Subject: Small radio-controlled biplane for beginners

Hello,

We sell toys under our own brand and have them made under contract. For next year we want a ready-to-fly, radio-controlled foam biplane with two motors, for children and adults who have never flown. They will fly it in sports halls and, on calm days, in gardens. We plan on 100,000 a year.

Beginners need time to react, so it should fly level at no more than 6 m/s. It should climb away from a hand launch under its own power and give 9 minutes of ordinary flying on a charge. We are aiming for a flying mass of 17 g. It will hit walls and furniture at full flying speed and land on floors and short grass, and it must stay fit to fly.

It ships fully assembled. The tray in our box leaves 250 x 250 x 80 mm for it. Our graphics go on white surfaces, and no wires should show from above.

Two things exist already and won't change. One is our 2.4 GHz handset, which has two channels, throttle and turn; control must hold at 30 m. The other is our USB charging lead, which delivers plain 5 V through a keyed two-pole plug of 1.25 mm pitch. A recharge should take no more than an hour.

Our safety file covers a single 3.7 V lithium cell and a draw of up to 2.8 W in flight. The electric toy standard EN IEC 62115 applies. In particular, a child must not be able to get at the cell, and a blocked propeller must not overheat anything.

Please propose a design, and tell us plainly where it falls short.

Kind regards,
Product management

# The design

**Slow flight sets the wing area**

I take 4.8 m/s as level speed, which leaves a margin below 6. The two wings have about 229 cm² in plan. At 16.4 g they then need a lift coefficient of 2 × 0.161 / (1.225 × 0.0229 × 4.8²) = 0.50. The upper wing alone, with 120 cm², would need 6.6 m/s at that coefficient. So the lower wing is nearly as large: 198 mm of span under 220 mm.

Two crash cases follow. The whole aircraft meets a wall nose first with ½ × 0.0164 × 4.8² = 0.19 J. A motor with its holder and propeller, about 1.8 g, brings 21 mJ into whatever carries it.

**Two propellers that also steer**

A rudder would need an actuator and a hinge at the tail. A gram there needs nearly two in the nose to balance it, and a thin hinge suffers in each landing. I steer with the difference in thrust instead. The shafts lie 35.3 mm from the centre plane, so one motor giving 4.7 g in flight yaws the aircraft with 0.046 N × 35.3 mm = 1.6 mN m. The wings' 8° of dihedral turns yaw into bank. The price is that there is no steering with the throttle closed.

Propellers ahead of the wing would help the balance but reach obstacles early. Behind it, the discs lie about 117 mm aft of the nose. Balancing motors and propellers there takes 3 g × 33 mm / 65 mm = 1.5 g at the nose, which I accept. Steel disc and cell case bring it between them.

The propellers are 48 mm across. At 60 mm they would pass the lower wing by about 1 mm; at 48 mm the gap is about 7 mm. They are a left and a right hand, so their torques cancel.

Each is pressed straight on the shaft of a 6 x 12 mm coreless motor. I estimate 0.35 mN m at full power, against 0.38 rated and 0.84 at stall. The motor's two bronze bushes carry the shaft, and the cap at its front end takes the thrust. There is no reducer to add mass.

**A light tail on a slim fuselage**

Foamed polypropylene springs back where polystyrene foam cracks. A fuselage punched from 8 mm sheet would be simple, but it couldn't have a 4 mm fin, round edges or recesses. A solid one would also be tail-heavy. I mould an open frame with bars of about 3 mm and close it with 1 mm covers on the body and 0.5 mm covers on the fin. Between the body covers 6 mm stays clear, enough for the 4 mm cell in a closed case.

The cell sits in the nose, behind a steel disc of 7 x 4.5 mm, or 1.3 g. The disc can be 3.5 to 5.5 mm thick. Each 0.5 mm is 0.15 g and moves the balance point by 0.15 × 65 / 16.4 = 0.6 mm, which absorbs variation between lots of foam. I place the balance point 74 mm behind the nose.

The cell's case is a tray and a lid of ABS with 0.5 mm walls, glued shut. Without it, only 1 mm of foam would keep fingers off the cell, and less than 5 mm the steel disc. The leads leave through a notch of 4 x 1.5 mm in the rear wall.

**Wings and tailplane from sheet**

The wings are 1 mm sheet and weigh 2.4 g; 2 mm would double that. The sheet is rolled to a camber of about 5.4 mm, which makes it more than 30 times as stiff along the span as a flat one. One sheet can't be rolled to both camber and dihedral, so each wing is two panels glued in the centre plane.

The tailplane is 0.8 mm thick and cambered, to offset the wings' downwash and trim the glide.

**A nylon saddle between foam and motors**

Clipped to the wing alone, a motor stopping with 5 N would press on 3 x 1 mm of foam edge. That is 1.7 MPa, and the foam would crush. So a PA6 saddle lies on the cabin top and reaches out with an arm to each motor holder. At the arm's root, 5 N × 32 mm on a section 2.7 mm high and 2.8 mm wide gives 45 MPa in bending. ABS would be at its limit there. Dry nylon springs back, but moist nylon has little in reserve.

The same saddle sets the dihedral, hooks the trailing edge and takes two ABS pegs that hold the wing down. The holders clip the trailing edge as well, so the wing shares the load.

**Supply, radio and leads**

The cell is a bought 80 mAh pouch with its own protection board. Your lead brings plain 5 V, so the charger is on the receiver board and charges at 115 mA. The board also carries the radio, a gyro that steadies yaw, and the motor drivers. The small slide switch is rated at 0.3 A, so it turns on a transistor that carries the 0.75 A of full power. A blocked motor is cut after 0.3 s. The aerial is 31 mm long, a quarter wave at 2.4 GHz.

Two 0.5 mm leads a motor run through open grooves in the frame, then through lugs behind the saddle's arms, and turn down beside the holder. They stay under the wing all the way, and none crosses a moving joint.

**Processes for 100,000 a year**

- **Frame:** fine polypropylene beads, fused by steam in a tool that parts in the centre plane. This asks for 1° of draft and bars wide enough for two 1.5 mm beads.
- **Covers, wings and tailplane:** cut on steel-rule dies. Wings and tailplane are then rolled hot, each with bends about one direction only.
- **Saddle, pegs, holders, propellers and cell case:** injection moulded. The saddle has a window under its hook, so the core can form the hook without a slide.
- **Receiver board:** etched, placed and reflowed.

**Assembly and service**

1. The left cover and the fin covers are bonded to the frame; nose weight, the cell in its glued case and the receiver go in from the right.
2. The saddle is glued on. The motors snap into their holders, the propellers are pressed on, and each drive slides onto its arm.
3. The leads are plugged in and the right cover is bonded.
4. The lower panels slide into their slot, and the tailplane is laid into its seat from below.
5. The upper wing is tucked under hook and fingers, swung down and pegged.

A propeller can be levered off with a thin fork, through a 0.7 mm gap. The cell can't be changed without cutting a cover and breaking its case.

**Check against the brief**

- **Tray, 250 x 250 x 80 mm:** met. The aircraft measures about 220 x 219 x 68 mm.
- **Mass, 17 g:** just missed with the stronger arms, which release needs. Foam 5.5 g, drives with their holders 3.6 g, cell and case 2.7 g, disc 1.3 g, saddle and pegs 1.2 g and receiver 1.4 g make 15.7 g, and about 16.4 g with wire and glue. That takes foam of 100 g/l. A grade of 150 g/l would add 2.8 g and, 23 mm behind the balance point, another 2.8 × 23 / 65 = 1 g of nose weight, and miss with 20.2 g. The price of the lighter foam is that the wings lose some stiffness. The stronger arms that crashes call for would add about 0.7 g with their nose weight, to about 17.1 g. The receiver's chips aren't in this sum yet. Their mass and the 0.1 g must be saved on other pieces before release, unless you allow more than 17 g, which I have still to ask.
- **Level speed, 6 m/s:** to be tested; 4.8 expected.
- **Climb from a hand launch:** to be tested. Full power should give at least 9.4 g of thrust in flight, against 4.2 g for level flight.
- **Flying time, 9 minutes:** to be tested. 80 mAh at a mean 0.45 A gives 10.7 minutes, but full throttle throughout gives only 6.4.
- **Draw, 2.8 W:** to be tested. (2 × 0.36 + 0.025) A × 3.7 V = 2.76 W, with almost no margin. A fresh cell at up to 4.2 V would exceed the limit, so the firmware holds back the throttle by the measured current and cell voltage. It keeps below 2.8 W at every voltage: at 4.2 V that is 2.8 / 4.2 = 0.67 A in all.
- **Your charging lead:** not shown yet. A keyed two-pole socket of 1.25 mm pitch opens in the right side, but it is a PicoBlade, and other makes of that pitch may not fit it. I need your plug's make and polarity, and change the socket if they differ.
- **Recharge within an hour:** to be tested. 80 mAh at 115 mA takes 42 minutes, and the taper at the end comes on top. If that exceeds the hour, the charging current must rise toward the cell's limit of 160 mA.
- **Control at 30 m:** to be tested. The radio must also use your handset's protocol, which I need from you before its chip is settled.
- **Crashes at flying speed:** missed. One arm alone takes about 18 mJ, a stop from 4.5 m/s; at 4.8 m/s it depends on the wing's help. Each arm must take a stop from the permitted 6 m/s alone, ½ × 0.0018 × 6² = 32 mJ, with 32 / 18 = 1.8 times the section and a larger socket in the holder. Such an arm is also stiffer: if height and width grow alike, it loads the saddle with 1.8^1.5 = 2.4 times the force. So the arm, the socket and the saddle's hold on the foam have to be worked out together. Only 5 mm of foam lies ahead of the steel disc, so the nose needs repeated wall tests, and so do the arms.
- **Landings on floors and short grass:** to be tested. It slides on its belly with the propellers about 18 mm above the floor, or about 11 mm when it leans on a lower wing tip; taller grass can reach the blades.
- **EN IEC 62115:** to be tested. The covers are bonded all round, but they are 1 mm foam and need a pull test. The cell's case behind them needs one too. With both propellers blocked, a fresh cell would drive up to 2 × 4.2 V / 4.5 Ω = 1.9 A, above the cell's rating of 15 × 0.08 = 1.2 A. The limit of 2.8 W holds that to 0.67 A, and to 2.8 / 3 = 0.93 A on a cell run down to 3 V. So that the cut still trips under this limit, the firmware compares the current with what two free propellers draw at the throttle then applied. One blocked propeller raises it to (0.82 + 0.36) / (2 × 0.36) = 1.6 times; 1.3 times for 0.3 s trips the cut. Blocked motors still need a heat test.
- **White surfaces, no wires seen from above:** met. All the foam is white, and the motor leads end about 6 mm ahead of the upper wing's trailing edge.
- **100,000 a year:** to be tested. The processes suit this volume, but cycle times and the number of tools are still to be set.

The model that follows doesn't have the stronger arms yet, and can't be released without them.

design.py (build123d, millimetres) builds the pieces and their assembly, and ends with product, the parts list, where each made piece names the folder of its shop programs. Its other words: bodies: what moves as one, the first standing still; joins: how the copies of a body hold; joints: a tree, each at 0 in the pose drawn; holds_by: the pair that keeps a setting, or hand, or load; flexible: thin and springy; stops: copies that meet at the end of a range; cables: drawn only; order: each copy with the way it comes from, and how far; show: about six seconds of the product at work; yearly: how many are made in a year; spec: the ratings, loads, sizes and flows of such a product; turn: leaves its place by turning; drives: what moves each axis; balances: it walks, flies, swims or balances. Part 1 of 2:

FILE: design.py
"""Mini Glider a two-channel foam biplane, steered by the thrust of two pusher propellers.

x runs from the nose to the tail, -y is the left wing, and the belly lies on z = 0.
"""
from functools import cache
from math import asin, atan, atan2, cos, degrees, pi, radians, sin, sqrt, tan

from build123d import *


# All foam is foamed polypropylene of 100 g/l: mass, balance and trim hold for that density.
SHEET = 1

# Wings: both have one section, square to the leading edge
SWEEP, DIHEDRAL = 10.3, 8
ENTRY = 20  # slope of the section at the leading edge
NOSE_FLAT, CAMBER_R, CAMBER_BEND, REAR_FLAT = 1.5, 45, 37, 26  # a flat, one bend, and the flat that ends at the trailing edge
UPPER_ROOT, LOWER_ROOT = (44.5, 0, 49.5), (55.3, 0, 12.5)  # top of the leading edge in the centre plane
UPPER_TIP = (106.5, 111, 8, 9)  # half span at leading and trailing edge, and the two corner radii
LOWER_TIP = (99, 98.5, 7, 7)
SEAM = 0.02  # each wing is two panels glued edge to edge, as one sheet can't be rolled to both camber and dihedral
PEG_NOTCH = 3
LOWER_NOTCH = 3.5  # the lower leading edges straddle the fuselage by this much, which stops the panels

# Tailplane: its camber takes up the wings' downwash and trims the glide below the stall
TAIL_FRONT, TAIL_REAR, TAIL_Z = 169.5, 208.5, 8.4  # at the root; underside of the leading edge
TAIL_SWEEP = 13
TAIL_SHEET = 0.8  # thinner than the wings, as each gram here costs two more in the nose
TAIL_TIP = (53, 57, 6, 6)
TAIL_ENTRY, TAIL_FLAT, TAIL_R = 4.5, 9, 165  # slope and length of the flat at the root's leading edge, and the underside's radius behind it
TAIL_NOTCH = 8  # it straddles the boom, which centres the tailplane

# Fuselage: a moulded frame with round edges, closed to a box by a cover in each side
WIDTH, EDGE_R, FOAM_DRAFT = 8, 1.2, 1
NOSE_R, NOSE_Z, CHIN_R = 8, 14.5, 30
SCREEN_SLOPE = 34.5
CABIN_END, CABIN_END_Z, CABIN_FOOT, CABIN_FOOT_R = 99, 41, 116, 10  # the back of the cabin
BOOM_HEIGHT, BOOM_END, BOOM_END_R = 15, 214, 2
SKID_Z = 6  # the boom is open under the tailplane, which is laid into its seat from below
FIN_WIDTH, FIN_TOP = 4, 53.5
FIN_FOOT, FIN_HEAD, FIN_HEEL, FIN_END = 161, 185.5, 213.5, 215  # leading edge below and above, trailing edge below and above
FIN_R, FIN_END_R, FIN_EDGE_R = 8, 1.5, 0.8
GLUE, NOTCH_ROOM = 0.05, 0.3  # glue line, and room round what lies in the foam
LIP, FIN_LIP, COVER_PLAY = 1.3, 0.9, 0.1  # the covers end where the round edges begin; a solid fuselage and fin would be too tail-heavy
FIN_COVER = 0.5
RIM, BAY_R = 3.2, 1.5  # width of the frame's bars, and the corners between them
COVER_TOP = [(69, 46), (92, 37.8)]  # under the saddle
COVER_END = 176
WEIGHT_AT, WEIGHT_D, WEIGHT_T = (8.6, 14.6), 7, 4.5  # a steel disc in the nose, picked from 3.5 to 5.5 thick to balance each lot of foam
CELL_BAY = (16.9, 3.6, 0.85)  # front, bottom, room round the cell for its case
RIB, CABIN_RIB = 3, 68  # between the bays, and where the cabin's rib stands
GROOVE, CABIN_GROOVE_Z, ARM_ROOM = 4, 23.5, 1.5  # the leads are laid in from the right, through open grooves and under the saddle's arms

# Saddle and pegs
WALL, DRAFT, LEAD_IN = 0.7, 0.5, 0.3
DECK_FRONT, DECK_WIDTH = 49, 5.4
PEG_X = (52.4, 77.6)
PEG_HEAD, PEG_WALL, PEG_SLOPE, PEG_CORNER, PEG_EDGE_R = 7.5, 0.9, 14, 0.5, 0.3
PEG_HOLE, PEG_PLAY = 2, 0.2
BOSS_D, BOSS_DEPTH = 3.6, 2.4  # the hole is as deep, and its floor stops the peg
CHEEK_X, CHEEK_LENGTH, CHEEK_DEPTH, CHEEK_WALL = (58, 85), 3, 2.2, 0.8  # they grip the frame clear of the bosses' notches
ARM_X, ARM_WIDTH, ARM_DEPTH = 93.8, 2.8, 2.7
ARM_RAMP = 14  # between here and the stop the arm's top falls away from the wing, without a step, to pass through the holder
LUG_Y, LUG_WIDTH, LUG_SLOT, LUG_DEPTH = 9, 1.5, 1.3, 0.8  # lugs behind each arm hold the leads
LUG_GAP = 3.5  # between the outer lug and the holder, where the leads turn down to the motor
STOP_WIDTH = 1.5  # a rib on each arm stops the holder
RAIL_WIDTH, RAIL_END = 6, 1.4  # over both rails under the hook, and their depth at its heel
HOOK_WIDTH, HOOK_LENGTH, HOOK_WALL, HOOK_R = 3.6, 4, 0.9, 0.6
WINDOW_ROOM = 0.1  # round the hook, where the mould's core passes between the rails
PINCH = 0.2  # pegs, hook and fingers squeeze the sheet by this much

# Motors: brushed, coreless, 6 x 12
MOTOR_AT = (112.3, 35.3, 42)  # middle of the right motor's front face
THRUST_TILT = 3  # the shafts rise to the rear, which brings the thrust line nearer to the balance point
MOTOR_D, MOTOR_L, MOTOR_R, SHAFT_D, SHAFT_OUT = 6, 12, 0.4, 0.8, 5
CAN_WALL, CAN_FACE, TUBE_D, TUBE_L = 0.25, 0.4, 2, 8.5
BUSH_D, BUSH_L, BUSH_PLAY = 1.5, 1, 0.03
MAGNET_D, MAGNET_L = 4, 6.5
CUP_D, CUP_WALL, CUP_L, COMMUTATOR_D, CAP_L = 5.1, 0.3, 8.3, 1.4, 1
LEAD_D, LEAD_PITCH = 0.5, 1.4

# Motor holder
HOLDER_WALL, SOCKET_PLAY = 0.6, 0.1  # the play is on each side of the arm's end
CRADLE_SKIRT, END_WALL, END_PLAY, END_SLOT = 1.8, 0.7, 0.1, 2.4  # open below, with a slotted wall at each end of the can
BARB, BARB_LENGTH, BARB_GRIP = 0.24, 6, 0.15  # the can snaps in past a lip on each side, which stays sprung by the grip
CLIP_WIDTH, FINGER_LENGTH, FINGER_WALL, CLIP_HEEL, CLIP_R = 3, 5.5, 0.8, 3.5, 1
CLIP_PLAY = 0.35  # behind the swept trailing edge

# Propellers: a left and a right hand, so that their torques cancel
PROP_D, PROP_PITCH = 48, 25
HUB_D, HUB_L, HUB_R = 3, 5.2, 0.8
HUB_GAP = 1.5  # to the motor's face, set by the floor of the bore; a fork passes between hub and holder to lever it off
HUB_BORE, HUB_GRIP = 1.1, 0.1  # the shaft beds into three lands in the bore, which spares the hub's wall
BLADE_Z = 3.1  # middle of the blades on the hub
BLADE = [(1, 1.8, 1.3, 0), (4, 2.6, 1.1, 0), (8, 4.6, 0.9, 0.1), (13, 6, 0.8, 0.2), (18, 5.8, 0.8, 0.2), (21.5, 4.4, 0.8, 0), (PROP_D / 2, 1.2, 0.7, -1)]  # radius, chord, thickness, lead
BLADE_STEEPEST, BLADE_CAMBER, BLADE_EDGE = 35, 0.04, 0.5
PROP_POSE = {"left": 2, "right": 5}

# Cell and receiver. Places on the board count from the middle of its lower edge, x toward the nose
CELL_L, CELL_W, CELL_T, CELL_STRIP = 22, 14, 4, 3.5  # pouch cell 401420 with its protection strip
CASE_WALL, CASE_PLAY, CASE_R, CASE_NOTCH = 0.5, 0.2, 0.85, 1.5  # a closed case keeps fingers and the nose weight off the cell; it fills the room between the covers
BOARD_W, BOARD_H, BOARD_T, BOARD_R = 19, 35, 0.6, 0.5
BOARD_TAB = (3.5, 14.2, 24.8)  # over the lower wing, for the motor sockets: length, bottom, top
BOARD_Z = 3.9
PAD_W, PAD_H, PAD_T = 12, 25, 2  # foam tape under the board: it damps the gyro, and lifts switch and socket to the right flank
SWITCH_AT, SOCKET_AT, LAMP_AT = (-3.8, 10.6), (-3.8, 4.1), (7.2, 3.4)
LAMP_HOLE_D = 3
CELL_SOCKET_AT, MOTOR_SOCKET_AT = (6.5, 9.2), {"left": (-10.2, 22.1), "right": (-10.2, 16.9)}
AERIAL_PAD, AERIAL_L, AERIAL_R = (7.9, 33.4), 31, 4  # a quarter wave at 2.4 GHz
SWITCH_L, SWITCH_W, SWITCH_H = 9, 3.6, 3.5  # C&K JS202011JCQN pattern
LEVER_W, LEVER_OUT, SWITCH_TRAVEL = 1.5, 2, 2
SOCKET_W, SOCKET_L, SOCKET_H, SOCKET_SET, SOCKET_PITCH, SOCKET_WALL = 4.25, 3.7, 4.7, 0.75, 1.25, 0.5  # PicoBlade 53398, two poles
PLUG_PITCH, PLUG_L, PLUG_H, PLUG_WALL, PLUG_FLOOR, PLUG_GRIP = 1.2, 4.3, 1.4, 0.6, 0.2, 0.04  # JST ACH: the plug is pushed down into its socket, which grips its sides

# The right panels' own axes: along the leading edge, across it, and up
SPANWISE = Vector(tan(radians(SWEEP)), 1, tan(radians(DIHEDRAL))).normalized()
CHORDWISE = (Vector(1, 0, 0) - SPANWISE * SPANWISE.X).normalized()
SECTION = Plane(origin=(0, 0, 0), x_dir=CHORDWISE, z_dir=-SPANWISE)
EXIT = CAMBER_BEND - ENTRY
REAR_NORMAL = SECTION.y_dir * cos(radians(EXIT)) + CHORDWISE * sin(radians(EXIT))
HOLDER_TILT = degrees(atan2(-REAR_NORMAL.Y, REAR_NORMAL.Z))
REAR_SLOPE = degrees(asin(REAR_NORMAL.X))
SKY = 60  # above the cabin top
BLUNT = WIDTH / 2 * tan(radians(SWEEP))  # the upper leading edge runs straight across the fuselage
SIDES = {"left": -1, "right": 1}


def heading(slope):
    return Vector(cos(radians(slope)), sin(radians(slope)))


def camber_points(depth=0.0):
    """The section, depth below the upper face: leading edge, start, middle and end of the bend, trailing edge."""
    nose = heading(ENTRY - 90) * depth
    centre = heading(ENTRY) * NOSE_FLAT + heading(ENTRY - 90) * CAMBER_R
    bend = [centre + heading(ENTRY + 90 - CAMBER_BEND * part) * (CAMBER_R - depth) for part in (0, 0.5, 1)]
    return [nose, *bend, bend[-1] + heading(-EXIT) * REAR_FLAT]


def wing_points(root, depth, y=0.0):
    """The same points as (x, z), where the plane at y cuts a right panel."""
    points = [SECTION.from_local_coords(p) for p in camber_points(depth)]
    points = [Vector(root) + p + SPANWISE * ((y - p.Y) / SPANWISE.Y) for p in points]
    return [Vector(p.X, p.Z) for p in points]


def camber_line(p):
    """Flat, arc and flat through the five points of a section."""
    with BuildLine(mode=Mode.PRIVATE) as line:
        Line(p[0], p[1])
        ThreePointArc(p[1], p[2], p[3])
        Line(p[3], p[4])
    return line.edges()


def band(top, bottom):
    """The face between two sections."""
    return Face(Wire([*camber_line(top), *camber_line(bottom), Edge.make_line(top[0], bottom[0]), Edge.make_line(top[-1], bottom[-1])]))


def wing_z(x, depth, root=UPPER_ROOT):
    """Height of a wing in the centre plane, depth below its upper face."""
    plumb = Edge.make_line((x, -SKY), (x, SKY))
    return Wire(camber_line(wing_points(root, depth))).closest_points(plumb)[0].Y


@cache
def wing_layer(top, bottom, reach, root=UPPER_ROOT):
    """What lies between two depths below a wing's upper face, on both sides, out to reach."""
    with BuildPart(mode=Mode.PRIVATE) as layer:
        section = Pos(Vector(root) - SPANWISE * 20) * (SECTION * band(camber_points(top), camber_points(bottom)))
        extrude(section, amount=reach + 40, dir=SPANWISE)
        split(bisect_by=Plane.XZ, keep=Keep.BOTTOM)
        mirror(about=Plane.XZ)
    return layer.part


def planform(front, rear, sweep, tip, start=0.0):
    """A right half plan with a raked, round-cornered tip; its edges pass front and rear at y = start."""
    lean = tan(radians(sweep))
    with BuildSketch(mode=Mode.PRIVATE) as plan:
        Polygon((front, start), (rear, start), (rear + (tip[1] - start) * lean, tip[1]), (front + (tip[0] - start) * lean, tip[0]), align=None)
        lead, trail = plan.vertices().sort_by(Axis.Y)[-2:]
        fillet(lead, tip[2])
        fillet(plan.vertices().sort_by_distance(trail)[0], tip[3])
    return plan.sketch


@cache
def panel_face(tip, front, notches=()):
    """The upper face of a right panel, with its origin at the root of the leading edge, which is cut back to front across the fuselage."""
    chord = wing_points((0, 0, 0), 0)[-1].X
    with BuildPart(mode=Mode.PRIVATE) as cutter:
        with BuildSketch():
            add(planform(-0.01, chord + 0.01, SWEEP, tip, SEAM))
            Rectangle(2 * front, WIDTH + 2 * GLUE, mode=Mode.SUBTRACT)
            for x in notches:
                with Locations((x, 0)):
                    Circle(PEG_NOTCH / 2, mode=Mode.SUBTRACT)
        extrude(amount=40, both=True)
    lines = [Pos(-SPANWISE * 20) * (SECTION * edge) for edge in camber_line(camber_points())]
    return Shell([f for edge in lines for f in (Face.extrude(edge, SPANWISE * 160) & cutter.part).faces()])


def panel(tip, front, notches=(), left=False):
    """A panel of sheet, its edges square to its faces as the die cuts them."""
    face = panel_face(tip, front, notches)
    with BuildPart() as part:
        add(Solid.thicken(face, -SHEET if face.faces()[0].normal_at().Z > 0 else SHEET))
        if left:
            mirror(about=Plane.XZ, mode=Mode.REPLACE)
    return part.part


UPPER_NOTCHES = tuple(x - UPPER_ROOT[0] for x in PEG_X)


def make_upper_wing_right():
    return panel(UPPER_TIP, BLUNT, UPPER_NOTCHES)


def make_upper_wing_left():
    return panel(UPPER_TIP, BLUNT, UPPER_NOTCHES, left=True)


def make_lower_wing_right():
    return panel(LOWER_TIP, LOWER_NOTCH)


def make_lower_wing_left():
    return panel(LOWER_TIP, LOWER_NOTCH, left=True)


TAIL_CENTRE = heading(TAIL_ENTRY) * TAIL_FLAT + heading(TAIL_ENTRY - 90) * TAIL_R  # of its bend, from the leading edge
TAIL_SEAT = (TAIL_FRONT + TAIL_NOTCH - GLUE, TAIL_REAR + NOTCH_ROOM)


def tail_point(x, height):
    """(x, z) on the tailplane's bend, height above its underside."""
    return Vector(x, TAIL_CENTRE.Y + sqrt((TAIL_R + height) ** 2 - (x - TAIL_CENTRE.X) ** 2))


def make_tailplane():
    chord = TAIL_REAR - TAIL_FRONT
    with BuildPart(mode=Mode.PRIVATE) as cutter:
        with BuildSketch():
            add(planform(0, chord, TAIL_SWEEP, TAIL_TIP, WIDTH / 2 + GLUE))
            mirror(about=Plane.XZ)
            with Locations((TAIL_NOTCH, 0)):
                Rectangle(chord - TAIL_NOTCH, WIDTH + 2 * GLUE, align=(Align.MIN, Align.CENTER))
        extrude(amount=10, both=True)
    with BuildLine(mode=Mode.PRIVATE) as section:
        flat = Line(heading(TAIL_ENTRY) * -1, heading(TAIL_ENTRY) * TAIL_FLAT)
        TangentArc(flat @ 1, tail_point(1.5 * chord, 0), tangent=flat % 1)
    reach = TAIL_TIP[1] + 1
    underside = Shell([f for edge in section.edges() for f in (Face.extrude(Plane.XZ.offset(reach) * edge, (0, 2 * reach, 0)) & cutter.part).faces()])
    with BuildPart() as tailplane:
        add(Solid.thicken(underside, TAIL_SHEET if underside.faces()[0].normal_at().Z > 0 else -TAIL_SHEET))
    return tailplane.part


SEAT = SHEET + WALL + GLUE  # depth of the cabin top below the wing's upper face
HOOK_ROOT = wing_points(UPPER_ROOT, 0, HOOK_WIDTH / 2)[-1].X + GLUE  # the hook's post stands behind the trailing edge
HOOK_TIP, HOOK_HEEL = HOOK_ROOT - HOOK_LENGTH, HOOK_ROOT + HOOK_WALL
LEDGE = WIDTH / 2 - SHEET - GLUE  # the floor of the side covers' rebates, from the centre plane
FIN_LEDGE = FIN_WIDTH / 2 - FIN_COVER - GLUE
CELL_BAY_REAR = CELL_BAY[0] + CELL_W + 2 * CELL_BAY[2]
BOARD_BAY = (CELL_BAY_REAR + RIB, CELL_BAY_REAR + RIB + BOARD_W + 2 * NOTCH_ROOM)
BOARD_PLANE = Plane(origin=(sum(BOARD_BAY) / 2, SHEET - WIDTH / 2 + PAD_T, BOARD_Z), x_dir=(-1, 0, 0), z_dir=(0, 1, 0))
CELL_PLANE = Plane(origin=((CELL_BAY[0] + CELL_BAY_REAR) / 2, CASE_WALL + GLUE - LEDGE, CELL_BAY[1] + CELL_BAY[2] + CELL_L), x_dir=(0, 0, -1), z_dir=(0, 1, 0))
SLOT_FRONT = LOWER_ROOT[0] + LOWER_NOTCH - GLUE


def on_board(spot, height=0.0):
    """A point above the board's upper face, in the aircraft."""
    return BOARD_PLANE.from_local_coords((*spot, BOARD_T + height))


def rear_z(x, y=0.0):
    """Height of the upper wing's underside on the flat before its trailing edge."""
    edge = wing_points(UPPER_ROOT, SHEET)[-1]
    return edge.Y + (edge.X - x) * tan(radians(REAR_SLOPE)) + y * tan(radians(HOLDER_TILT))


ARM_STEP = rear_z(ARM_X + ARM_WIDTH / 2) - ARM_DEPTH - ARM_ROOM  # the frame's top under the saddle's arms


@cache
def side_outline():
    """Nose, cabin and boom in (x, z); the cabin runs on above the wing."""
    nose = Vector(NOSE_R, NOSE_Z)
    chin = Vector(NOSE_R + sqrt((CHIN_R - NOSE_R) ** 2 - (CHIN_R - NOSE_Z) ** 2), CHIN_R)
    lip = nose + (nose - chin).normalized() * NOSE_R
    brow = nose + heading(SCREEN_SLOPE + 90) * NOSE_R
    peak = brow + Vector(1, tan(radians(SCREEN_SLOPE))) * (PEG_X[0] - brow.X)
    with BuildSketch(mode=Mode.PRIVATE) as side:
        with BuildLine():
            RadiusArc((chin.X, 0), lip, CHIN_R)
            RadiusArc(lip, brow, NOSE_R)
            Polyline(brow, peak, (CABIN_END - (peak.Y - CABIN_END_Z) * (CABIN_FOOT - CABIN_END) / (CABIN_END_Z - BOOM_HEIGHT), peak.Y),
                     (CABIN_FOOT, BOOM_HEIGHT), (BOOM_END, BOOM_HEIGHT), (BOOM_END, SKID_Z), (TAIL_REAR, SKID_Z), (TAIL_SEAT[0] + RIM, 0), (chin.X, 0))
        make_face()
        fillet(side.vertices().group_by(Axis.X)[-1], BOOM_END_R)
        fillet(side.vertices().sort_by_distance((CABIN_FOOT, BOOM_HEIGHT))[0], CABIN_FOOT_R)
    return side.sketch


@cache
def flank(inset):
    """The side, inset from its outline; LIP gives the rebate of the cover."""
    more = inset - LIP
    (x0, z0), (x1, z1) = [(x, z - more) for x, z in COVER_TOP]
    with BuildSketch(mode=Mode.PRIVATE) as side:
        add(side_outline())
        offset(amount=-inset, kind=Kind.INTERSECTION)
        Polygon((0, 0), (COVER_END - more, 0), (COVER_END - more, z1), (x1, z1), (x0, z0), (0, z0), align=None, mode=Mode.INTERSECT)
    return side.sketch


def corners_of(sketch):
    """The vertices at which a sketch's outline breaks by more than 15 degrees."""
    pairs = [pair for wire in sketch.wires() for edges in [wire.order_edges()] for pair in zip(edges, edges[1:] + edges[:1])]
    return [sketch.vertices().sort_by_distance(a @ 1)[0] for a, b in pairs if (a % 1).dot(b % 0) < cos(radians(15))]


@cache
def fin_outline(inset=0.0):
    """The fin in (x, z); it starts inside the boom, and what is inset from it starts above."""
    foot = BOOM_HEIGHT - RIM
    lean = (FIN_HEAD - FIN_FOOT) / (FIN_TOP - BOOM_HEIGHT)
    with BuildSketch(mode=Mode.PRIVATE) as blade:
        Polygon((FIN_FOOT - RIM * lean, foot), (FIN_HEEL, foot), (FIN_END, FIN_TOP), (FIN_HEAD, FIN_TOP), align=None)
        fillet(blade.vertices().sort_by_distance((FIN_HEAD, FIN_TOP))[0], FIN_R)
        if inset:
            offset(amount=-inset, kind=Kind.INTERSECTION)
            split(bisect_by=Plane.XZ.offset(-BOOM_HEIGHT - inset / 2), keep=Keep.BOTTOM)
            fillet(corners_of(blade.sketch_local), FIN_END_R / 2)
        else:
            fillet(blade.vertices().sort_by_distance((FIN_END, FIN_TOP))[0], FIN_END_R)
    return blade.sketch


@cache
def bays():
    """The windows through the frame, in (x, z): nose weight, cell, board and cabin, boom, belly and fin."""
    front, low, room = CELL_BAY
    top, bottom = wing_points(LOWER_ROOT, -RIB - GLUE), wing_points(LOWER_ROOT, SHEET + RIB + GLUE)
    for points in (top, bottom):
        points[0], points[-1] = points[0] - heading(ENTRY) * RIB, points[-1] + heading(-EXIT) * RIB
    with BuildSketch(mode=Mode.PRIVATE) as windows:
        add(flank(RIM))
        Rectangle(BOARD_BAY[0], SKY, align=(Align.MIN, Align.MIN), mode=Mode.SUBTRACT)
        with BuildSketch(mode=Mode.SUBTRACT):  # the bars above and below the lower wing
            add(band(top, bottom))
            with Locations((CABIN_RIB, wing_z(CABIN_RIB, 0, LOWER_ROOT))):
                Rectangle(RIB, SKY, align=(Align.CENTER, Align.MIN))
            Rectangle(BOARD_BAY[1], SKY, align=(Align.MIN, Align.MIN), mode=Mode.SUBTRACT)
            with Locations((BOARD_BAY[1], 0)):
                Rectangle(RIB, LOWER_ROOT[2], align=(Align.MIN, Align.MIN))
            with Locations((CABIN_FOOT, 0)):  # and the root of the boom
                Rectangle(RIB + 1, SKY, align=(Align.MAX, Align.MIN))
        fillet(corners_of(windows.sketch_local), BAY_R / 2)
        with Locations((front, low)):
            RectangleRounded(CELL_W + 2 * room, CELL_L + 2 * room, BAY_R, align=(Align.MIN, Align.MIN))
        with Locations(WEIGHT_AT):
            Circle(WEIGHT_D / 2 + 2 * GLUE)
        add(fin_outline(RIM))
    return windows.sketch


@cache
def wing_slot():
    """The slot of the lower wing: roof and floor both follow the panels' dihedral."""
    with BuildPart(mode=Mode.PRIVATE) as slot:
        top, bottom = camber_points(-GLUE), camber_points(SHEET + GLUE)
        top[-1], bottom[-1] = (p[-1] + heading(-EXIT) * NOTCH_ROOM for p in (top, bottom))
        extrude(Pos(Vector(LOWER_ROOT) - SPANWISE * 20) * (SECTION * band(top, bottom)), amount=40, dir=SPANWISE)
        with Locations((SLOT_FRONT, 0, 0)):
            Box(CABIN_FOOT, WIDTH, SKY, align=(Align.MIN, Align.MIN, Align.MIN), mode=Mode.INTERSECT)
        mirror(about=Plane.XZ)
    return slot.part


@cache
def make_fuselage():
    mouth = WIDTH / 2 + 0.5
    fall = mouth * tan(radians(FOAM_DRAFT))
    with BuildPart() as fuselage:
        with BuildSketch(Plane.XZ):
            add(side_outline())
        extrude(amount=WIDTH / 2, both=True, taper=FOAM_DRAFT)
        sides = fuselage.edges().group_by(Axis.Y)
        fillet(sides[0] + sides[-1], EDGE_R)
        with BuildPart() as fin:
            with BuildSketch(Plane.XZ):
                add(fin_outline())
            extrude(amount=FIN_WIDTH / 2, both=True, taper=FOAM_DRAFT)
            sides = fin.edges().group_by(Axis.Y)
            fillet(sides[0] + sides[-1], FIN_EDGE_R)

        # through both sides: the seat of wing and saddle, notches for the saddle's bosses, a step under its arms, and the tailplane's open seat
        under, seat = SHEET + GLUE + fall, wing_points(UPPER_ROOT, SEAT + fall)
        step, front = DECK_FRONT - 2 * NOTCH_ROOM, UPPER_ROOT[0] + BLUNT - GLUE - fall
        heel = front + SHEET * sin(radians(ENTRY))
        with BuildSketch(Plane.XZ.offset(mouth)) as cuts:
            with BuildLine():
                Polyline((step, wing_z(step, SEAT + fall)), (step, wing_z(step, under)), (heel, wing_z(heel, under)), (front, wing_z(heel, under) + SHEET), (front, SKY), (CABIN_END + 4, SKY),
                         seat[4] + heading(-REAR_SLOPE) * 3, seat[3])
                ThreePointArc(seat[3], seat[2], (step, wing_z(step, SEAT + fall)))
            make_face()
            with Locations(*[(x, wing_z(x, SEAT) - BOSS_DEPTH - NOTCH_ROOM) for x in PEG_X]):
                Rectangle(BOSS_D + 2 * NOTCH_ROOM, 2 * BOSS_DEPTH, align=(Align.CENTER, Align.MIN))
            with Locations((ARM_X - ARM_WIDTH / 2 - NOTCH_ROOM, ARM_STEP)):
                Rectangle(CABIN_FOOT - ARM_X, 2 * WIDTH, align=(Align.MIN, Align.MIN))
            ends = TAIL_SEAT[0] - fall, sum(TAIL_SEAT) / 2, TAIL_SEAT[1] + fall
            roof = [Vector(TAIL_FRONT, TAIL_Z) + tail_point(x - TAIL_FRONT, TAIL_SHEET + GLUE + fall) for x in ends]
            with BuildLine():
                ThreePointArc(*roof)
                Polyline(roof[0], (ends[0], -1), (ends[2], -1), roof[2])
            make_face()
        left_half = extrude(cuts.sketch, amount=mouth, dir=(0, 1, 0), taper=FOAM_DRAFT, mode=Mode.SUBTRACT)
        mirror(left_half, about=Plane.XZ, mode=Mode.SUBTRACT)

        for outline, ledge in ((flank(LIP), LEDGE), (fin_outline(FIN_LIP), FIN_LEDGE)):  # rebates
            with BuildSketch(Plane.XZ.offset(ledge)):
                add(outline)
            mirror(extrude(amount=WIDTH / 2, mode=Mode.SUBTRACT), about=Plane.XZ, mode=Mode.SUBTRACT)
        with BuildSketch(Plane.XZ.offset(LEDGE)):
            add(bays())
        mirror(extrude(amount=LEDGE, dir=(0, 1, 0), taper=FOAM_DRAFT, mode=Mode.SUBTRACT), about=Plane.XZ, mode=Mode.SUBTRACT)
        with BuildSketch(Plane.XZ):  # grooves in the right half, for the leads of cell and motors
            with Locations((CELL_BAY_REAR + RIB / 2, on_board(CELL_SOCKET_AT).Z), (CABIN_RIB, CABIN_GROOVE_Z)):
                Rectangle(RIB + 1, GROOVE)
            with Locations((ARM_X, ARM_STEP + 1)):
                Rectangle(ARM_WIDTH, 2 * GROOVE, align=(Align.CENTER, Align.MAX))
        extrude(amount=mouth, dir=(0, 1, 0), taper=-FOAM_DRAFT, mode=Mode.SUBTRACT)
        add(wing_slot(), mode=Mode.SUBTRACT)
    return fuselage.part


def side_cover(openings):
    """One sheet from nose to tail, in (x, z). The lower wing's root passes through its slot and bears on both its edges."""
    top, bottom = (wing_points(LOWER_ROOT, depth, (WIDTH - SHEET) / 2) for depth in (-GLUE, SHEET + GLUE))
    top[-1], bottom[-1] = (p[-1] + heading(-EXIT) * NOTCH_ROOM for p in (top, bottom))
    with BuildPart() as cover:
        with BuildSketch():
            add(flank(LIP + COVER_PLAY))
            with BuildSketch(mode=Mode.SUBTRACT):
                add(band(top, bottom))
                Rectangle(SLOT_FRONT, SKY, align=(Align.MIN, Align.MIN), mode=Mode.SUBTRACT)
            if openings:
                switch, socket, lamp = (on_board(spot) for spot in (SWITCH_AT, (SOCKET_AT[0], SOCKET_AT[1] - SOCKET_SET), LAMP_AT))
                for spot, length, height in ((switch, SWITCH_L, SWITCH_W), (socket, SOCKET_W, SOCKET_L)):
                    with Locations((spot.X, spot.Z)):
                        RectangleRounded(length + 2 * NOTCH_ROOM, height + 2 * NOTCH_ROOM, 0.5, mode=Mode.SUBTRACT)
                with Locations((lamp.X, lamp.Z)):
                    Circle(LAMP_HOLE_D / 2, mode=Mode.SUBTRACT)
        extrude(amount=SHEET)
    return cover.part


def make_side_cover_left():
    return side_cover(openings=False)


def make_side_cover_right():
    """The switch and the charging socket stand in it, clear of the belly, and the lamps show through a hole."""
    return side_cover(openings=True)


def make_fin_cover():
    with BuildPart() as cover:
        with BuildSketch():
            add(fin_outline(FIN_LIP + COVER_PLAY))
        extrude(amount=FIN_COVER)
    return cover.part


def make_nose_weight():
    with BuildPart() as disc:
        Cylinder(WEIGHT_D / 2, WEIGHT_T, align=(Align.CENTER, Align.CENTER, Align.MIN))
        chamfer(disc.edges().filter_by(GeomType.CIRCLE), LEAD_IN)
    return disc.part


def clip_place(side):
    """At the middle of the motor's front face, leaning to stand square under the wing."""
    return Pos(MOTOR_AT[0], side * MOTOR_AT[1], MOTOR_AT[2]) * Rot(side * HOLDER_TILT, 0, 0)


def holder_place(side):
    """The holder's own x is the motor's axis."""
    return clip_place(side) * Rot(0, -THRUST_TILT, 0)


@cache
def trailing_edge():
    """(x, z) of the lower trailing edge in the clip's middle plane."""
    edge = Axis(Vector(UPPER_ROOT) + SECTION.from_local_coords(camber_points(SHEET)[-1]), SPANWISE)
    frame = Plane(clip_place(1))
    point = frame.to_local_coords(Plane(frame.origin, z_dir=frame.y_dir).intersect(edge))
    return Vector(point.X, point.Z)


def clip_y(depth):
    """Where the right holder's middle plane crosses the arm, depth under the wing."""
    height = trailing_edge().Y + (MOTOR_AT[0] + trailing_edge().X - ARM_X) * tan(radians(REAR_SLOPE)) - depth
    return MOTOR_AT[1] - height * sin(radians(HOLDER_TILT))


TONGUE_TOP = HOLDER_WALL + SOCKET_PLAY  # under the wing
ARM_SHOULDER = clip_y(0) - CLIP_WIDTH / 2
ARM_STOP = (ARM_SHOULDER - STOP_WIDTH, ARM_SHOULDER)
LUGS = (LUG_Y, ARM_SHOULDER - LUG_GAP - LUG_WIDTH)  # their inner faces


def arm_section(y, front, rear, top, bottom):
    """A face across the right arm at y, between two depths under the wing."""
    corners = (front, bottom), (rear, bottom), (rear, top), (front, top)
    return Face(Wire.make_polygon([(x, y, rear_z(x, y) - depth) for x, depth in corners]))


@cache
def make_saddle():
    """It straddles the cabin top, sets the dihedral, takes the pegs, hooks the trailing edge and carries both motor holders.

    The arms are tough nylon and have no step. One alone springs back from 5 N on its motor, or from a drive's whole blow at 4.5 m/s (18 mJ);
    the wing, glued to arm and holder, takes a share besides.
    """
    reach = clip_y(TONGUE_TOP) + CLIP_WIDTH / 2
    cheek_y, over = (WIDTH + CHEEK_WALL) / 2, 2  # features start this far above the wing's underside, which trims them
    with BuildPart() as saddle:
        with BuildSketch(Plane.XZ):  # deck
            bottom = wing_points(UPPER_ROOT, SHEET + WALL)
            add(band([p + Vector(0, WALL + over) for p in bottom], bottom))
        extrude(amount=cheek_y, both=True)
        with BuildSketch():
            with Locations((DECK_FRONT, 0)):
                Rectangle(ARM_X - DECK_FRONT, DECK_WIDTH, align=(Align.MIN, Align.CENTER))
            with Locations(*[(x, 0) for x in CHEEK_X]):
                Rectangle(CHEEK_LENGTH - 0.2, 2 * cheek_y)
        extrude(amount=SKY, mode=Mode.INTERSECT)
        for x in PEG_X:  # bosses
            with BuildSketch(Plane.XY.offset(wing_z(x, SHEET) + over)), Locations((x, 0)):
                Circle(BOSS_D / 2)
            extrude(amount=-(over + WALL + BOSS_DEPTH), taper=DRAFT)
        for x in CHEEK_X:
            with BuildPart() as cheeks:
                with BuildSketch(Plane.XY.offset(wing_z(x, SHEET) + over)), Locations((x, cheek_y), (x, -cheek_y)):
                    Rectangle(CHEEK_LENGTH, CHEEK_WALL)
                extrude(amount=-(over + WALL + CHEEK_DEPTH), taper=DRAFT)
                chamfer(cheeks.edges().group_by(Axis.Z)[0].filter_by(lambda edge: abs(edge.center().Y) < cheek_y - CHEEK_WALL / 4), LEAD_IN)

        # arms, each with a lead-in at its end, a stop for the holder and two slotted lugs
        front, rear = ARM_X - ARM_WIDTH / 2, ARM_X + ARM_WIDTH / 2
        stations = [(0, -over, 0), (ARM_RAMP, -TONGUE_TOP, 0), (ARM_STOP[0], TONGUE_TOP, 0), (reach - LEAD_IN, TONGUE_TOP, 0), (reach, TONGUE_TOP, LEAD_IN)]
        with BuildPart() as arms:
            loft([arm_section(y, front + less, rear - less, top + less, ARM_DEPTH - less) for y, top, less in stations], ruled=True)
            loft([arm_section(at, ARM_X, rear, -over, ARM_DEPTH / 2) for at in ARM_STOP], ruled=True)
            for y in LUGS:
                ends = (y, y + LUG_WIDTH)
                loft([arm_section(at, ARM_X, rear + LUG_SLOT + WALL, -over, LUG_DEPTH + WALL) for at in ends], ruled=True)
                loft([arm_section(at, rear, rear + LUG_SLOT, -2 * over, LUG_DEPTH) for at in ends], ruled=True, mode=Mode.SUBTRACT)
            mirror(about=Plane.XZ)

        # two rails carry the hook, with a window under it
        with BuildSketch(Plane.XZ):
            Polygon((ARM_X, rear_z(ARM_X) - ARM_DEPTH), (rear, rear_z(rear) - ARM_DEPTH), (HOOK_HEEL, rear_z(HOOK_HEEL) - RAIL_END),
                    (HOOK_HEEL, rear_z(HOOK_HEEL, RAIL_WIDTH / 2)), (ARM_X, rear_z(ARM_X, RAIL_WIDTH / 2)), align=None)
        extrude(amount=RAIL_WIDTH / 2, both=True)
        with Locations((HOOK_ROOT, 0, 0)):
            Box(HOOK_LENGTH + 2 * WINDOW_ROOM, HOOK_WIDTH + 2 * WINDOW_ROOM, SKY, align=(Align.MAX, Align.CENTER, Align.MIN), mode=Mode.SUBTRACT)
        add(wing_layer(-2 * over, SHEET, reach), mode=Mode.SUBTRACT)
        grip = lambda x: rear_z(x, HOOK_WIDTH / 2) + (SHEET - PINCH) / cos(radians(REAR_SLOPE))
        with BuildSketch(Plane.XZ) as hook:
            foot = rear_z(HOOK_ROOT) - HOOK_WALL / 2
            Polygon((HOOK_ROOT, foot), (HOOK_HEEL, foot), (HOOK_HEEL, grip(HOOK_HEEL) + HOOK_WALL), (HOOK_TIP, grip(HOOK_TIP) + HOOK_WALL),
                    (HOOK_TIP, grip(HOOK_TIP)), (HOOK_ROOT, grip(HOOK_ROOT)), align=None)
            fillet(hook.vertices().group_by(Axis.X)[-1].sort_by(Axis.Y)[-1], HOOK_R)
            chamfer(hook.vertices().group_by(Axis.X)[0].sort_by(Axis.Y)[0], LEAD_IN)  # the wing is tucked in from the front
        extrude(amount=HOOK_WIDTH / 2, both=True)

        for x in PEG_X:
            with Locations((x, 0, wing_z(x, SHEET))):
                Hole(PEG_HOLE / 2, BOSS_DEPTH)
                Cone(PEG_HOLE / 2, PEG_HOLE / 2 + 2 * LEAD_IN, 2 * WALL, mode=Mode.SUBTRACT)
    return saddle.part


PEG_LENGTH = SHEET - PINCH + BOSS_DEPTH


def make_wing_peg():
    """Its origin is under the middle of the head, whose keel lies in the wing's V; the head rises toward +x."""
    rise = PEG_HEAD / 2 * tan(radians(DIHEDRAL))
    with BuildPart() as peg:
        with BuildSketch(Plane.YZ):
            Polygon((0, 0), (PEG_HEAD / 2, rise), (PEG_HEAD / 2, rise + PEG_WALL), (-PEG_HEAD / 2, rise + PEG_WALL), (-PEG_HEAD / 2, rise), align=None)
        extrude(amount=PEG_HEAD / 2 / cos(radians(PEG_SLOPE)), dir=(cos(radians(PEG_SLOPE)), 0, sin(radians(PEG_SLOPE))), both=True)
        fillet(peg.edges().filter_by(Axis.Z), PEG_CORNER)
        fillet(peg.faces().filter_by(lambda face: face.normal_at().Z > 0.5)[0].edges(), PEG_EDGE_R)
        with Locations((0, 0, -PEG_LENGTH)):
            Cylinder((PEG_HOLE - PEG_PLAY) / 2, PEG_LENGTH + PEG_WALL, align=(Align.CENTER, Align.CENTER, Align.MIN))
        chamfer(peg.edges().group_by(Axis.Z)[0], LEAD_IN)
    return peg.part


CRADLE_R = MOTOR_D / 2
CRADLE_FRONT, CRADLE_REAR = -MOTOR_L - END_PLAY - END_WALL, END_PLAY + END_WALL
JAW = ARM_DEPTH + SOCKET_PLAY + HOLDER_WALL


def under_clip(x, depth):
    """(x, z) in the holder, depth under the wing; x counts aft from the motor's face, along the aircraft."""
    edge = trailing_edge()
    return Vector(x, edge.Y + (edge.X - x) * tan(radians(REAR_SLOPE)) - depth * cos(radians(HOLDER_TILT))).rotate(Axis.Z, -THRUST_TILT)


def arch(radius, depth, flare=0.0):
    """A half round on straight sides that reach depth below its centre."""
    foot = radius + depth * tan(radians(flare))
    with BuildSketch(mode=Mode.PRIVATE) as face:
        with BuildLine():
            ThreePointArc((-radius, 0), (0, radius), (radius, 0))
            Polyline((radius, 0), (foot, -depth), (-foot, -depth), (-radius, 0))
        make_face()
    return face.sketch


@cache
def make_motor_holder():
    """An open cradle for the motor under a clip: the finger lies on the wing, and the jaw below it has a socket for the saddle's arm."""
    edge, slope = under_clip(trailing_edge().X, 0), REAR_SLOPE + THRUST_TILT
    at = lambda along, over: edge - heading(-slope) * along + heading(90 - slope) * over
    front, rear = (ARM_X - MOTOR_AT[0] + way * (ARM_WIDTH / 2 + SOCKET_PLAY) for way in (-1, 1))
    grip, crown = SHEET - PINCH, CRADLE_R + HOLDER_WALL
    with BuildPart() as holder:
        with BuildSketch(Plane.XZ) as clip:
            Polygon(under_clip(front - HOLDER_WALL, JAW), under_clip(rear + HOLDER_WALL, JAW), (CRADLE_FRONT + END_WALL / 2, CRADLE_R), (edge.X + FINGER_WALL + CLIP_HEEL, CRADLE_R),
                    at(-CLIP_PLAY - FINGER_WALL, grip + FINGER_WALL), at(FINGER_LENGTH, grip + FINGER_WALL), at(FINGER_LENGTH, grip),
                    at(-CLIP_PLAY, grip), at(-CLIP_PLAY, 0), under_clip(front - HOLDER_WALL, 0), align=None)
            fillet(clip.vertices().sort_by_distance(at(-CLIP_PLAY - FINGER_WALL, grip + FINGER_WALL))[0], CLIP_R)
            chamfer(clip.vertices().sort_by_distance(at(FINGER_LENGTH, grip))[0], LEAD_IN)  # the wing is tucked in from the front
            top, floor = TONGUE_TOP - SOCKET_PLAY, ARM_DEPTH + SOCKET_PLAY
            socket = [under_clip(front, floor), under_clip(rear, floor), under_clip(rear, top), under_clip(front, top)]
            Polygon(*socket, align=None, mode=Mode.SUBTRACT)
            fillet([clip.vertices().sort_by_distance(corner)[0] for corner in (*socket, at(-CLIP_PLAY, 0))], 2 * SOCKET_PLAY)
        extrude(amount=CLIP_WIDTH / 2, both=True)
        with BuildPart(mode=Mode.SUBTRACT) as pockets:  # the jaw is cored out to a web from both sides
            with BuildSketch(Plane.XZ.offset(HOLDER_WALL / 2)) as pocket:
                first, last = rear + HOLDER_WALL, edge.X - 3 * HOLDER_WALL
                Polygon(under_clip(first, JAW - HOLDER_WALL), (CRADLE_FRONT + END_WALL, crown + 0.1), (under_clip(last, HOLDER_WALL).X, crown + 0.1),
                        under_clip(last, HOLDER_WALL), under_clip(first, HOLDER_WALL), align=None)
                fillet(pocket.vertices(), LEAD_IN)
            extrude(amount=CLIP_WIDTH / 2)
            fillet(pockets.edges().group_by(Axis.Y)[-1], HOLDER_WALL / 3)
            mirror(about=Plane.XZ)

        # cradle: its rear wall holds the can when a propeller is pulled off, its front wall backs the cap when one is pressed on
        with BuildSketch(Plane.YZ.offset(CRADLE_FRONT)):
            add(arch(crown, CRADLE_SKIRT))
            add(arch(END_SLOT / 2, CRADLE_SKIRT, DRAFT), mode=Mode.SUBTRACT)
        extrude(amount=CRADLE_REAR - CRADLE_FRONT)
        with BuildPart(mode=Mode.SUBTRACT) as room:
            with BuildSketch(Plane.YZ.offset(END_PLAY)):
                add(arch(CRADLE_R, CRADLE_SKIRT, DRAFT))
            extrude(amount=-MOTOR_L - 2 * END_PLAY)
            fillet(room.edges().filter_by(Plane.YZ).filter_by(Axis.Y, reverse=True), 1.5 * END_PLAY)
        crest = Vector(CRADLE_R - BARB, -sqrt(CRADLE_R ** 2 - (CRADLE_R - BARB + BARB_GRIP) ** 2))
        with BuildSketch(Plane.YZ.offset(-MOTOR_L / 2)):  # lips, with a lead-in below
            Polygon((CRADLE_R, 0), crest, (CRADLE_R + END_PLAY, -CRADLE_SKIRT), (CRADLE_R + END_PLAY, 0), align=None)
            mirror(about=Plane.YZ)
        extrude(amount=BARB_LENGTH / 2, both=True)
    return holder.part


def blade_chord(radius, chord, lead):
    """Trailing and leading edge of a blade section as (across, height), for a blade along +x that turns toward +y and blows toward +z."""
    angle = min(atan(PROP_PITCH / (2 * pi * radius)), radians(BLADE_STEEPEST))
    middle, way = Vector(lead, BLADE_Z), Vector(cos(angle), -sin(angle))
    return middle - way * (chord / 2), middle + way * (chord / 2)


def propeller(left_hand):
    """Two cambered blades of one pitch on a hub with a blind bore; their convex faces look at the motor."""
    with BuildPart() as prop:
        for radius, chord, thickness, lead in BLADE:
            trail, front = blade_chord(radius, chord, lead)
            middle, edge, half = (trail + front) / 2 - Vector(0, BLADE_CAMBER * chord), Vector(0, BLADE_EDGE / 2), Vector(0, thickness / 2)
            with BuildSketch(Plane.YZ.offset(radius)):
                with BuildLine():
                    ThreePointArc(trail - edge, middle - half, front - edge)
                    Line(front - edge, front + edge)
                    Spline(front + edge, middle + half, trail + edge)
                    Line(trail + edge, trail - edge)
                make_face()
        blade = loft()
        add(blade.rotate(Axis.Z, 180))
        with BuildPart() as hub:
            Cylinder(HUB_D / 2, HUB_L, align=(Align.CENTER, Align.CENTER, Align.MIN))
            fillet(hub.edges().group_by(Axis.Z)[-1], HUB_R)
        land = (SHAFT_D - HUB_GRIP) / 2
        with BuildSketch():
            Circle(HUB_BORE / 2)
            RegularPolygon(land, 3, major_radius=False, mode=Mode.INTERSECT)
        extrude(amount=SHAFT_OUT - HUB_GAP, mode=Mode.SUBTRACT)
        Cone(land + LEAD_IN, land / 2, 2 * LEAD_IN, align=(Align.CENTER, Align.CENTER, Align.MIN), mode=Mode.SUBTRACT)
        if left_hand:
            mirror(about=Plane.XZ, mode=Mode.REPLACE)
    return prop.part


def make_propeller_left():
    return propeller(left_hand=True)


def make_propeller_right():
    return propeller(left_hand=False)


def ring(outer, inner, top, length):
    """A ring of the motor, from top down along its axis."""
    with BuildPart(mode=Mode.PRIVATE) as part:
        with BuildSketch(Plane.XY.offset(top)):
            Circle(outer / 2)
            if inner:
                Circle(inner / 2, mode=Mode.SUBTRACT)
        extrude(amount=-length)
    return part.part


def make_motor_can():
    with BuildPart() as can:
        add(ring(MOTOR_D, BUSH_D, 0, MOTOR_L))
        fillet(can.edges().group_by(Axis.Z)[-1].sort_by(SortBy.RADIUS)[-1], MOTOR_R)
        add(ring(MOTOR_D - 2 * CAN_WALL, 0, -CAN_FACE, MOTOR_L), mode=Mode.SUBTRACT)
        add(ring(TUBE_D, BUSH_D, 0, TUBE_L))  # carries the magnet and both bushes
    return can.part


def make_motor_magnet():
    return ring(MAGNET_D, TUBE_D, MAGNET_L - TUBE_L, MAGNET_L)


def make_motor_bush():
    return ring(BUSH_D, SHAFT_D + BUSH_PLAY, 0, BUSH_L)


def make_motor_cap():
    with BuildPart() as cap:
        add(ring(MOTOR_D - 2 * CAN_WALL, 0, CAP_L - MOTOR_L, CAP_L))
        with Locations((0, 0, CAP_L - MOTOR_L)):
            with GridLocations(0, COMMUTATOR_D + 0.25, 1, 2):  # brushes
                Box(1.6, 0.2, 1, align=(Align.CENTER, Align.CENTER, Align.MIN))
    return cap.part


def make_motor_shaft():
    with BuildPart() as shaft:
        add(ring(SHAFT_D, 0, SHAFT_OUT, SHAFT_OUT + MOTOR_L - CAP_L - 0.03))
        chamfer(shaft.edges().group_by(Axis.Z)[-1], 0.1)
    return shaft.part


def make_motor_winding():
    floor = -TUBE_L - 0.1
    with BuildPart() as winding:
        add(ring(CUP_D, CUP_D - 2 * CUP_WALL, floor + CUP_L - 0.6, CUP_L))
        add(ring(CUP_D, SHAFT_D, floor, 0.6))
        add(ring(COMMUTATOR_D, SHAFT_D, floor, 2.1))
    return winding.part


def case_size(wall):
    """Length, width and corner radius of the cell's case, wall outside its hollow."""
    return CELL_L + 2 * (CASE_PLAY + wall), CELL_W + 2 * (CASE_PLAY + wall), CASE_R + wall


def make_cell_tray():
    """Open to the right; the leads leave through a notch in its rear wall."""
    depth = 2 * LEDGE - CASE_WALL - GLUE
    with BuildPart() as tray:
        with BuildSketch(Plane.XY.offset(depth)):
            RectangleRounded(*case_size(CASE_WALL))
        extrude(amount=-depth, taper=DRAFT)
        with BuildSketch(Plane.XY.offset(depth)):
            RectangleRounded(*case_size(0))
        extrude(amount=CASE_WALL - depth, taper=DRAFT, mode=Mode.SUBTRACT)
        with Locations((CELL_PLANE.origin.Z - on_board(CELL_SOCKET_AT).Z - CELL_L / 2, -(CELL_W + CASE_WALL) / 2 - CASE_PLAY, depth)):
            Box(GROOVE, 3 * CASE_WALL, 2 * CASE_NOTCH, mode=Mode.SUBTRACT)
    return tray.part


def make_cell_lid():
    with BuildPart() as lid:
        with BuildSketch():
            RectangleRounded(*case_size(CASE_WALL))
        extrude(amount=CASE_WALL)
    return lid.part


def make_cell():
    with BuildPart() as cell:
        Box(CELL_L - CELL_STRIP, CELL_W, CELL_T, align=(Align.MIN, Align.CENTER, Align.MIN))
        fillet(cell.edges().filter_by(Axis.X), 1)
        fillet(cell.faces().sort_by(Axis.X)[0].edges(), 0.5)
    return cell.part


def make_cell_strip():
    with BuildPart() as strip:
        with Locations((CELL_L - CELL_STRIP, 0, CELL_T / 2)):
            Box(CELL_STRIP, CELL_W - 1.5, CELL_T - 0.6, align=(Align.MIN, Align.CENTER, Align.CENTER))
        fillet(strip.faces().sort_by(Axis.X)[-1].edges(), 0.5)
    return strip.part


@cache
def board_outline():
    length, low, high = BOARD_TAB
    with BuildSketch(mode=Mode.PRIVATE) as outline:
        Rectangle(BOARD_W, BOARD_H, align=(Align.CENTER, Align.MIN))
        with Locations((-BOARD_W / 2, low)):
            Rectangle(length, high - low, align=(Align.MAX, Align.MIN))
        fillet(outline.vertices(), BOARD_R)
    return outline.sketch


def make_receiver_board():
    with BuildPart() as board:
        with BuildSketch():
            add(board_outline())
        extrude(amount=BOARD_T)
    return board.part


def make_board_pad():
    with BuildPart() as pad:
        Box(PAD_W, PAD_H, PAD_T, align=(Align.CENTER, Align.MIN, Align.MAX))
    return pad.part


def make_aerial():
    """An insulated wire: up from its pad, then aft along the top of the cabin, clear of the motor leads."""
    with BuildPart() as aerial:
        with BuildLine() as path:
            bend = JernArc((0, 0), (0, 1), AERIAL_R, 90)
            PolarLine(bend @ 1, AERIAL_L - bend.length, direction=bend % 1)
        with BuildSketch(Plane.XZ):
            Circle(LEAD_D / 2)
        sweep(path=path.line)
    return aerial.part


def make_switch_body():
    with BuildPart() as body:
        Box(SWITCH_L, SWITCH_W, SWITCH_H, align=(Align.CENTER, Align.CENTER, Align.MIN))
        with Locations((0, 0, SWITCH_H)):
            Box(LEVER_W + SWITCH_TRAVEL + 0.06, LEVER_W + 0.06, 2.06, mode=Mode.SUBTRACT)
        with GridLocations(2.5, SWITCH_W, 3, 2):  # solder tails
            Box(0.6, 0.3, 0.8, align=(Align.CENTER, Align.CENTER, Align.MIN))
    return body.part


def make_switch_lever():
    with BuildPart() as lever:
        with Locations((-SWITCH_TRAVEL / 2, 0, SWITCH_H + LEVER_OUT)):
            Box(LEVER_W, LEVER_W, LEVER_OUT + 1, align=(Align.CENTER, Align.CENTER, Align.MAX))
        fillet(lever.edges().group_by(Axis.Z)[-1], 0.2)
    return lever.part


def make_charging_socket():
    with BuildPart() as socket:
        with Locations((0, -SOCKET_SET, 0)):
            Box(SOCKET_W, SOCKET_L, SOCKET_H, align=(Align.CENTER, Align.CENTER, Align.MIN))
        with Locations((0, -2 * SOCKET_SET, 0)):  # solder nails
            Box(SOCKET_W + 3.4, 2.2, 0.25, align=(Align.CENTER, Align.CENTER, Align.MIN))
        with Locations((0, -SOCKET_SET, SOCKET_H)):
            Box(SOCKET_W - 2 * SOCKET_WALL, SOCKET_L - 2 * SOCKET_WALL, SOCKET_H - 1.5, align=(Align.CENTER, Align.CENTER, Align.MAX), mode=Mode.SUBTRACT)
            Box(1.6, SOCKET_L, SOCKET_H - 1.5, align=(Align.CENTER, Align.MAX, Align.MAX), mode=Mode.SUBTRACT)  # keyway
        with GridLocations(SOCKET_PITCH, 0, 2, 1):  # pins and their tails
            Box(0.32, 0.32, SOCKET_H - 0.8, align=(Align.CENTER, Align.CENTER, Align.MIN))
            Box(0.32, 1.7, 0.2, align=(Align.CENTER, Align.MIN, Align.MIN))
    return socket.part


def plug(poles, grip=PLUG_GRIP):
    """The wires leave toward -y; a key on each side lets it in one way only."""
    width = poles * PLUG_PITCH + PLUG_WALL
    with BuildPart(mode=Mode.PRIVATE) as housing:
        with BuildSketch(Plane.XY.offset(PLUG_FLOOR)):
            with Locations((0, -PLUG_WALL / 2)):
                Rectangle(width + grip, PLUG_L - PLUG_WALL)
            with Locations((0, PLUG_WALL)):
                Rectangle(width + PLUG_WALL, PLUG_WALL)
        extrude(amount=PLUG_H - PLUG_FLOOR)
    return housing.part


def plug_socket(poles):
    with BuildPart() as socket:
        Box(poles * PLUG_PITCH + 3 * PLUG_WALL, PLUG_L, PLUG_H, align=(Align.CENTER, Align.CENTER, Align.MIN))
        add(plug(poles, 0), mode=Mode.SUBTRACT)
    return socket.part


def make_motor_plug():
    return plug(2)


def make_motor_socket():
    return plug_socket(2)


def make_cell_plug():
    return plug(3)


def make_cell_socket():
    return plug_socket(3)


def motor_place(side):
    """The motor's own z points to the tail."""
    return holder_place(side) * Rot(0, 90, 0)


def board_place(spot, turn=0, height=0.0):
    return BOARD_PLANE.location * Location((*spot, BOARD_T + height), (0, 0, turn))


def flank_place(y):
    """A flat piece drawn in (x, z), with its right face at y."""
    return Plane.XZ.offset(-y).location

CASE_PLACE = CELL_PLANE.location * Pos(CELL_L / 2, 0, -CASE_WALL - GLUE)
CELL_PLUG = board_place(CELL_SOCKET_AT, 90)
MOTOR_PLUGS = {side: board_place(spot, -90) for side, spot in MOTOR_SOCKET_AT.items()}
PROP_PLACES = {side: motor_place(way) * Location((0, 0, HUB_GAP), (0, 0, PROP_POSE[side] - way * HOLDER_TILT)) for side, way in SIDES.items()}

if __name__ == "__main__":
    peg, holder, bush, fin_cover = make_wing_peg(), make_motor_holder(), make_motor_bush(), make_fin_cover()
    can, magnet, cap, shaft, winding = make_motor_can(), make_motor_magnet(), make_motor_cap(), make_motor_shaft(), make_motor_winding()
    motor_socket, motor_plug = make_motor_socket(), make_motor_plug()
    assembly = Compound(children=[
        Location() * make_fuselage(),  # Fuselage-1
        flank_place(SHEET - WIDTH / 2) * make_side_cover_left(),  # Side cover left-1
        flank_place(WIDTH / 2) * make_side_cover_right(),  # Side cover right-1
        *[flank_place(y) * fin_cover for y in (FIN_COVER - FIN_WIDTH / 2, FIN_WIDTH / 2)],  # Fin cover
        Location(UPPER_ROOT) * make_upper_wing_left(),  # Upper wing left-1
        Location(UPPER_ROOT) * make_upper_wing_right(),  # Upper wing right-1
        Location(LOWER_ROOT) * make_lower_wing_left(),  # Lower wing left-1
        Location(LOWER_ROOT) * make_lower_wing_right(),  # Lower wing right-1
        Location((TAIL_FRONT, 0, TAIL_Z)) * make_tailplane(),  # Tailplane-1
        Location() * make_saddle(),  # Saddle-1
        *[Location((x, 0, wing_z(x, SHEET) + SHEET - PINCH), (0, 0, turn)) * peg for x, turn in zip(PEG_X, (0, 180))],  # Wing peg
        *[holder_place(side) * holder for side in SIDES.values()],  # Motor holder
        *[motor_place(side) * can for side in SIDES.values()],  # Motor can
        *[motor_place(side) * magnet for side in SIDES.values()],  # Motor magnet
        *[motor_place(side) * Pos(0, 0, z) * bush for side in SIDES.values() for z in (0, BUSH_L - TUBE_L)],  # Motor bush
        *[motor_place(side) * cap for side in SIDES.values()],  # Motor cap
        *[motor_place(side) * shaft for side in SIDES.values()],  # Motor shaft
        *[motor_place(side) * winding for side in SIDES.values()],  # Motor winding
        PROP_PLACES["left"] * make_propeller_left(),  # Propeller left-1
        PROP_PLACES["right"] * make_propeller_right(),  # Propeller right-1
        CELL_PLANE.location * make_cell(),  # Cell-1
        CELL_PLANE.location * make_cell_strip(),  # Cell strip-1
        CASE_PLACE * make_cell_tray(),  # Cell tray-1
        CASE_PLACE * Pos(0, 0, 2 * LEDGE - CASE_WALL) * make_cell_lid(),  # Cell lid-1
        BOARD_PLANE.location * make_receiver_board(),  # Receiver board-1
        BOARD_PLANE.location * Pos(SOCKET_AT[0] / 2, 1) * make_board_pad(),  # Board pad-1
        board_place(SWITCH_AT) * make_switch_body(),  # Switch body-1
        board_place(SWITCH_AT) * make_switch_lever(),  # Switch lever-1
        board_place(SOCKET_AT) * make_charging_socket(),  # Charging socket-1
        CELL_PLUG * make_cell_socket(),  # Cell socket-1
        CELL_PLUG * make_cell_plug(),  # Cell plug-1
        *[place * motor_socket for place in MOTOR_PLUGS.values()],  # Motor socket
        *[place * motor_plug for place in MOTOR_PLUGS.values()],  # Motor plug
        board_place(AERIAL_PAD, height=LEAD_D / 2) * make_aerial(),  # Aerial-1
        Location((WEIGHT_AT[0], -LEDGE, WEIGHT_AT[1]), (-90, 0, 0)) * make_nose_weight(),  # Nose weight-1
    ])

MOTOR = "coreless motor 6 x 12, shaft 0.8 x 5, 3.7 V, 32000 rpm, 4.5 ohm, 0.4 A continuous"
CELL = "lithium polymer pouch cell 401420, 3.7 V, 80 mAh, 15C discharge, 2C charge, with three leads, 10k thermistor and protection board against overcharge, deep discharge and short circuit"
SWITCH = "slide switch DPDT, surface mount, upright, 9 x 3.6, 2 mm travel, 0.3 A"
NUMBER = {"left": 1, "right": 2}
ROTOR = {side: [f"Motor shaft-{n}", f"Motor winding-{n}", f"Propeller {side}-1"] for side, n in NUMBER.items()}
STATOR = {side: [f"Motor can-{n}", f"Motor magnet-{n}", f"Motor bush-{2 * n - 1}", f"Motor bush-{2 * n}", f"Motor cap-{n}"] for side, n in NUMBER.items()}
OUTWARD = {side: [SPANWISE.X, way * SPANWISE.Y, SPANWISE.Z] for side, way in SIDES.items()}
HOLDER = {side: Plane(holder_place(way)) for side, way in SIDES.items()}


def cable(finish, points):
    """A wire on the airframe through (point, direction) pairs."""
    return {"d": LEAD_D, "finish": finish, "through": [["airframe", list(Vector(p)), list(Vector(way).normalized())] for p, way in points]}


def plug_mouth(place, across):
    """Where a wire leaves a plug, across from its middle."""
    return Plane(place).from_local_coords((across * PLUG_PITCH, -PLUG_L / 2, (PLUG_H + PLUG_FLOOR) / 2))


def motor_lead(side, pole):
    """From its plug through the cabin and both grooves, under the saddle, out through the lugs behind the arm, and down beside the holder to the motor's cap."""
    way, apart = SIDES[side], pole - 0.5
    lane, step = 1.2 + way * 0.4, apart * (LEAD_D + 0.15)  # the four leads lie side by side
    behind = ARM_X + (ARM_WIDTH + LUG_SLOT) / 2 + step
    lug = lambda y: ((behind, way * y, rear_z(behind, y) - LUG_DEPTH / 2 - GLUE), (0, way, tan(radians(HOLDER_TILT))))
    cap = lambda x: (HOLDER[side].from_local_coords((x, -way * apart * LEAD_PITCH, 0)), HOLDER[side].x_dir)
    across = [((ARM_X + step, y, ARM_STEP + 1.1), (0, -1, 0)) for y in (-1.2, -3)] if way < 0 else [((ARM_X + step, 3, ARM_STEP), (0, 1, 1.5))]
    down = ((behind, way * (ARM_SHOULDER - 0.6), rear_z(behind, ARM_SHOULDER) - ARM_DEPTH), (0, way * 0.5, -1))
    return [(plug_mouth(MOTOR_PLUGS[side], apart), (1, 0, 0)), ((CABIN_RIB, lane, CABIN_GROOVE_Z - step), (1, 0, 0)), ((ARM_X + step, lane + 0.6, ARM_STEP - 4), (0, 0, 1)),
            *across, ((behind + 0.3, way * 6.5, ARM_STEP + 3), (0.2, way * 0.6, 1)), lug(LUGS[0]), lug(LUGS[1] + LUG_WIDTH), down,
            cap(CRADLE_FRONT - 0.5), cap(-MOTOR_L)]
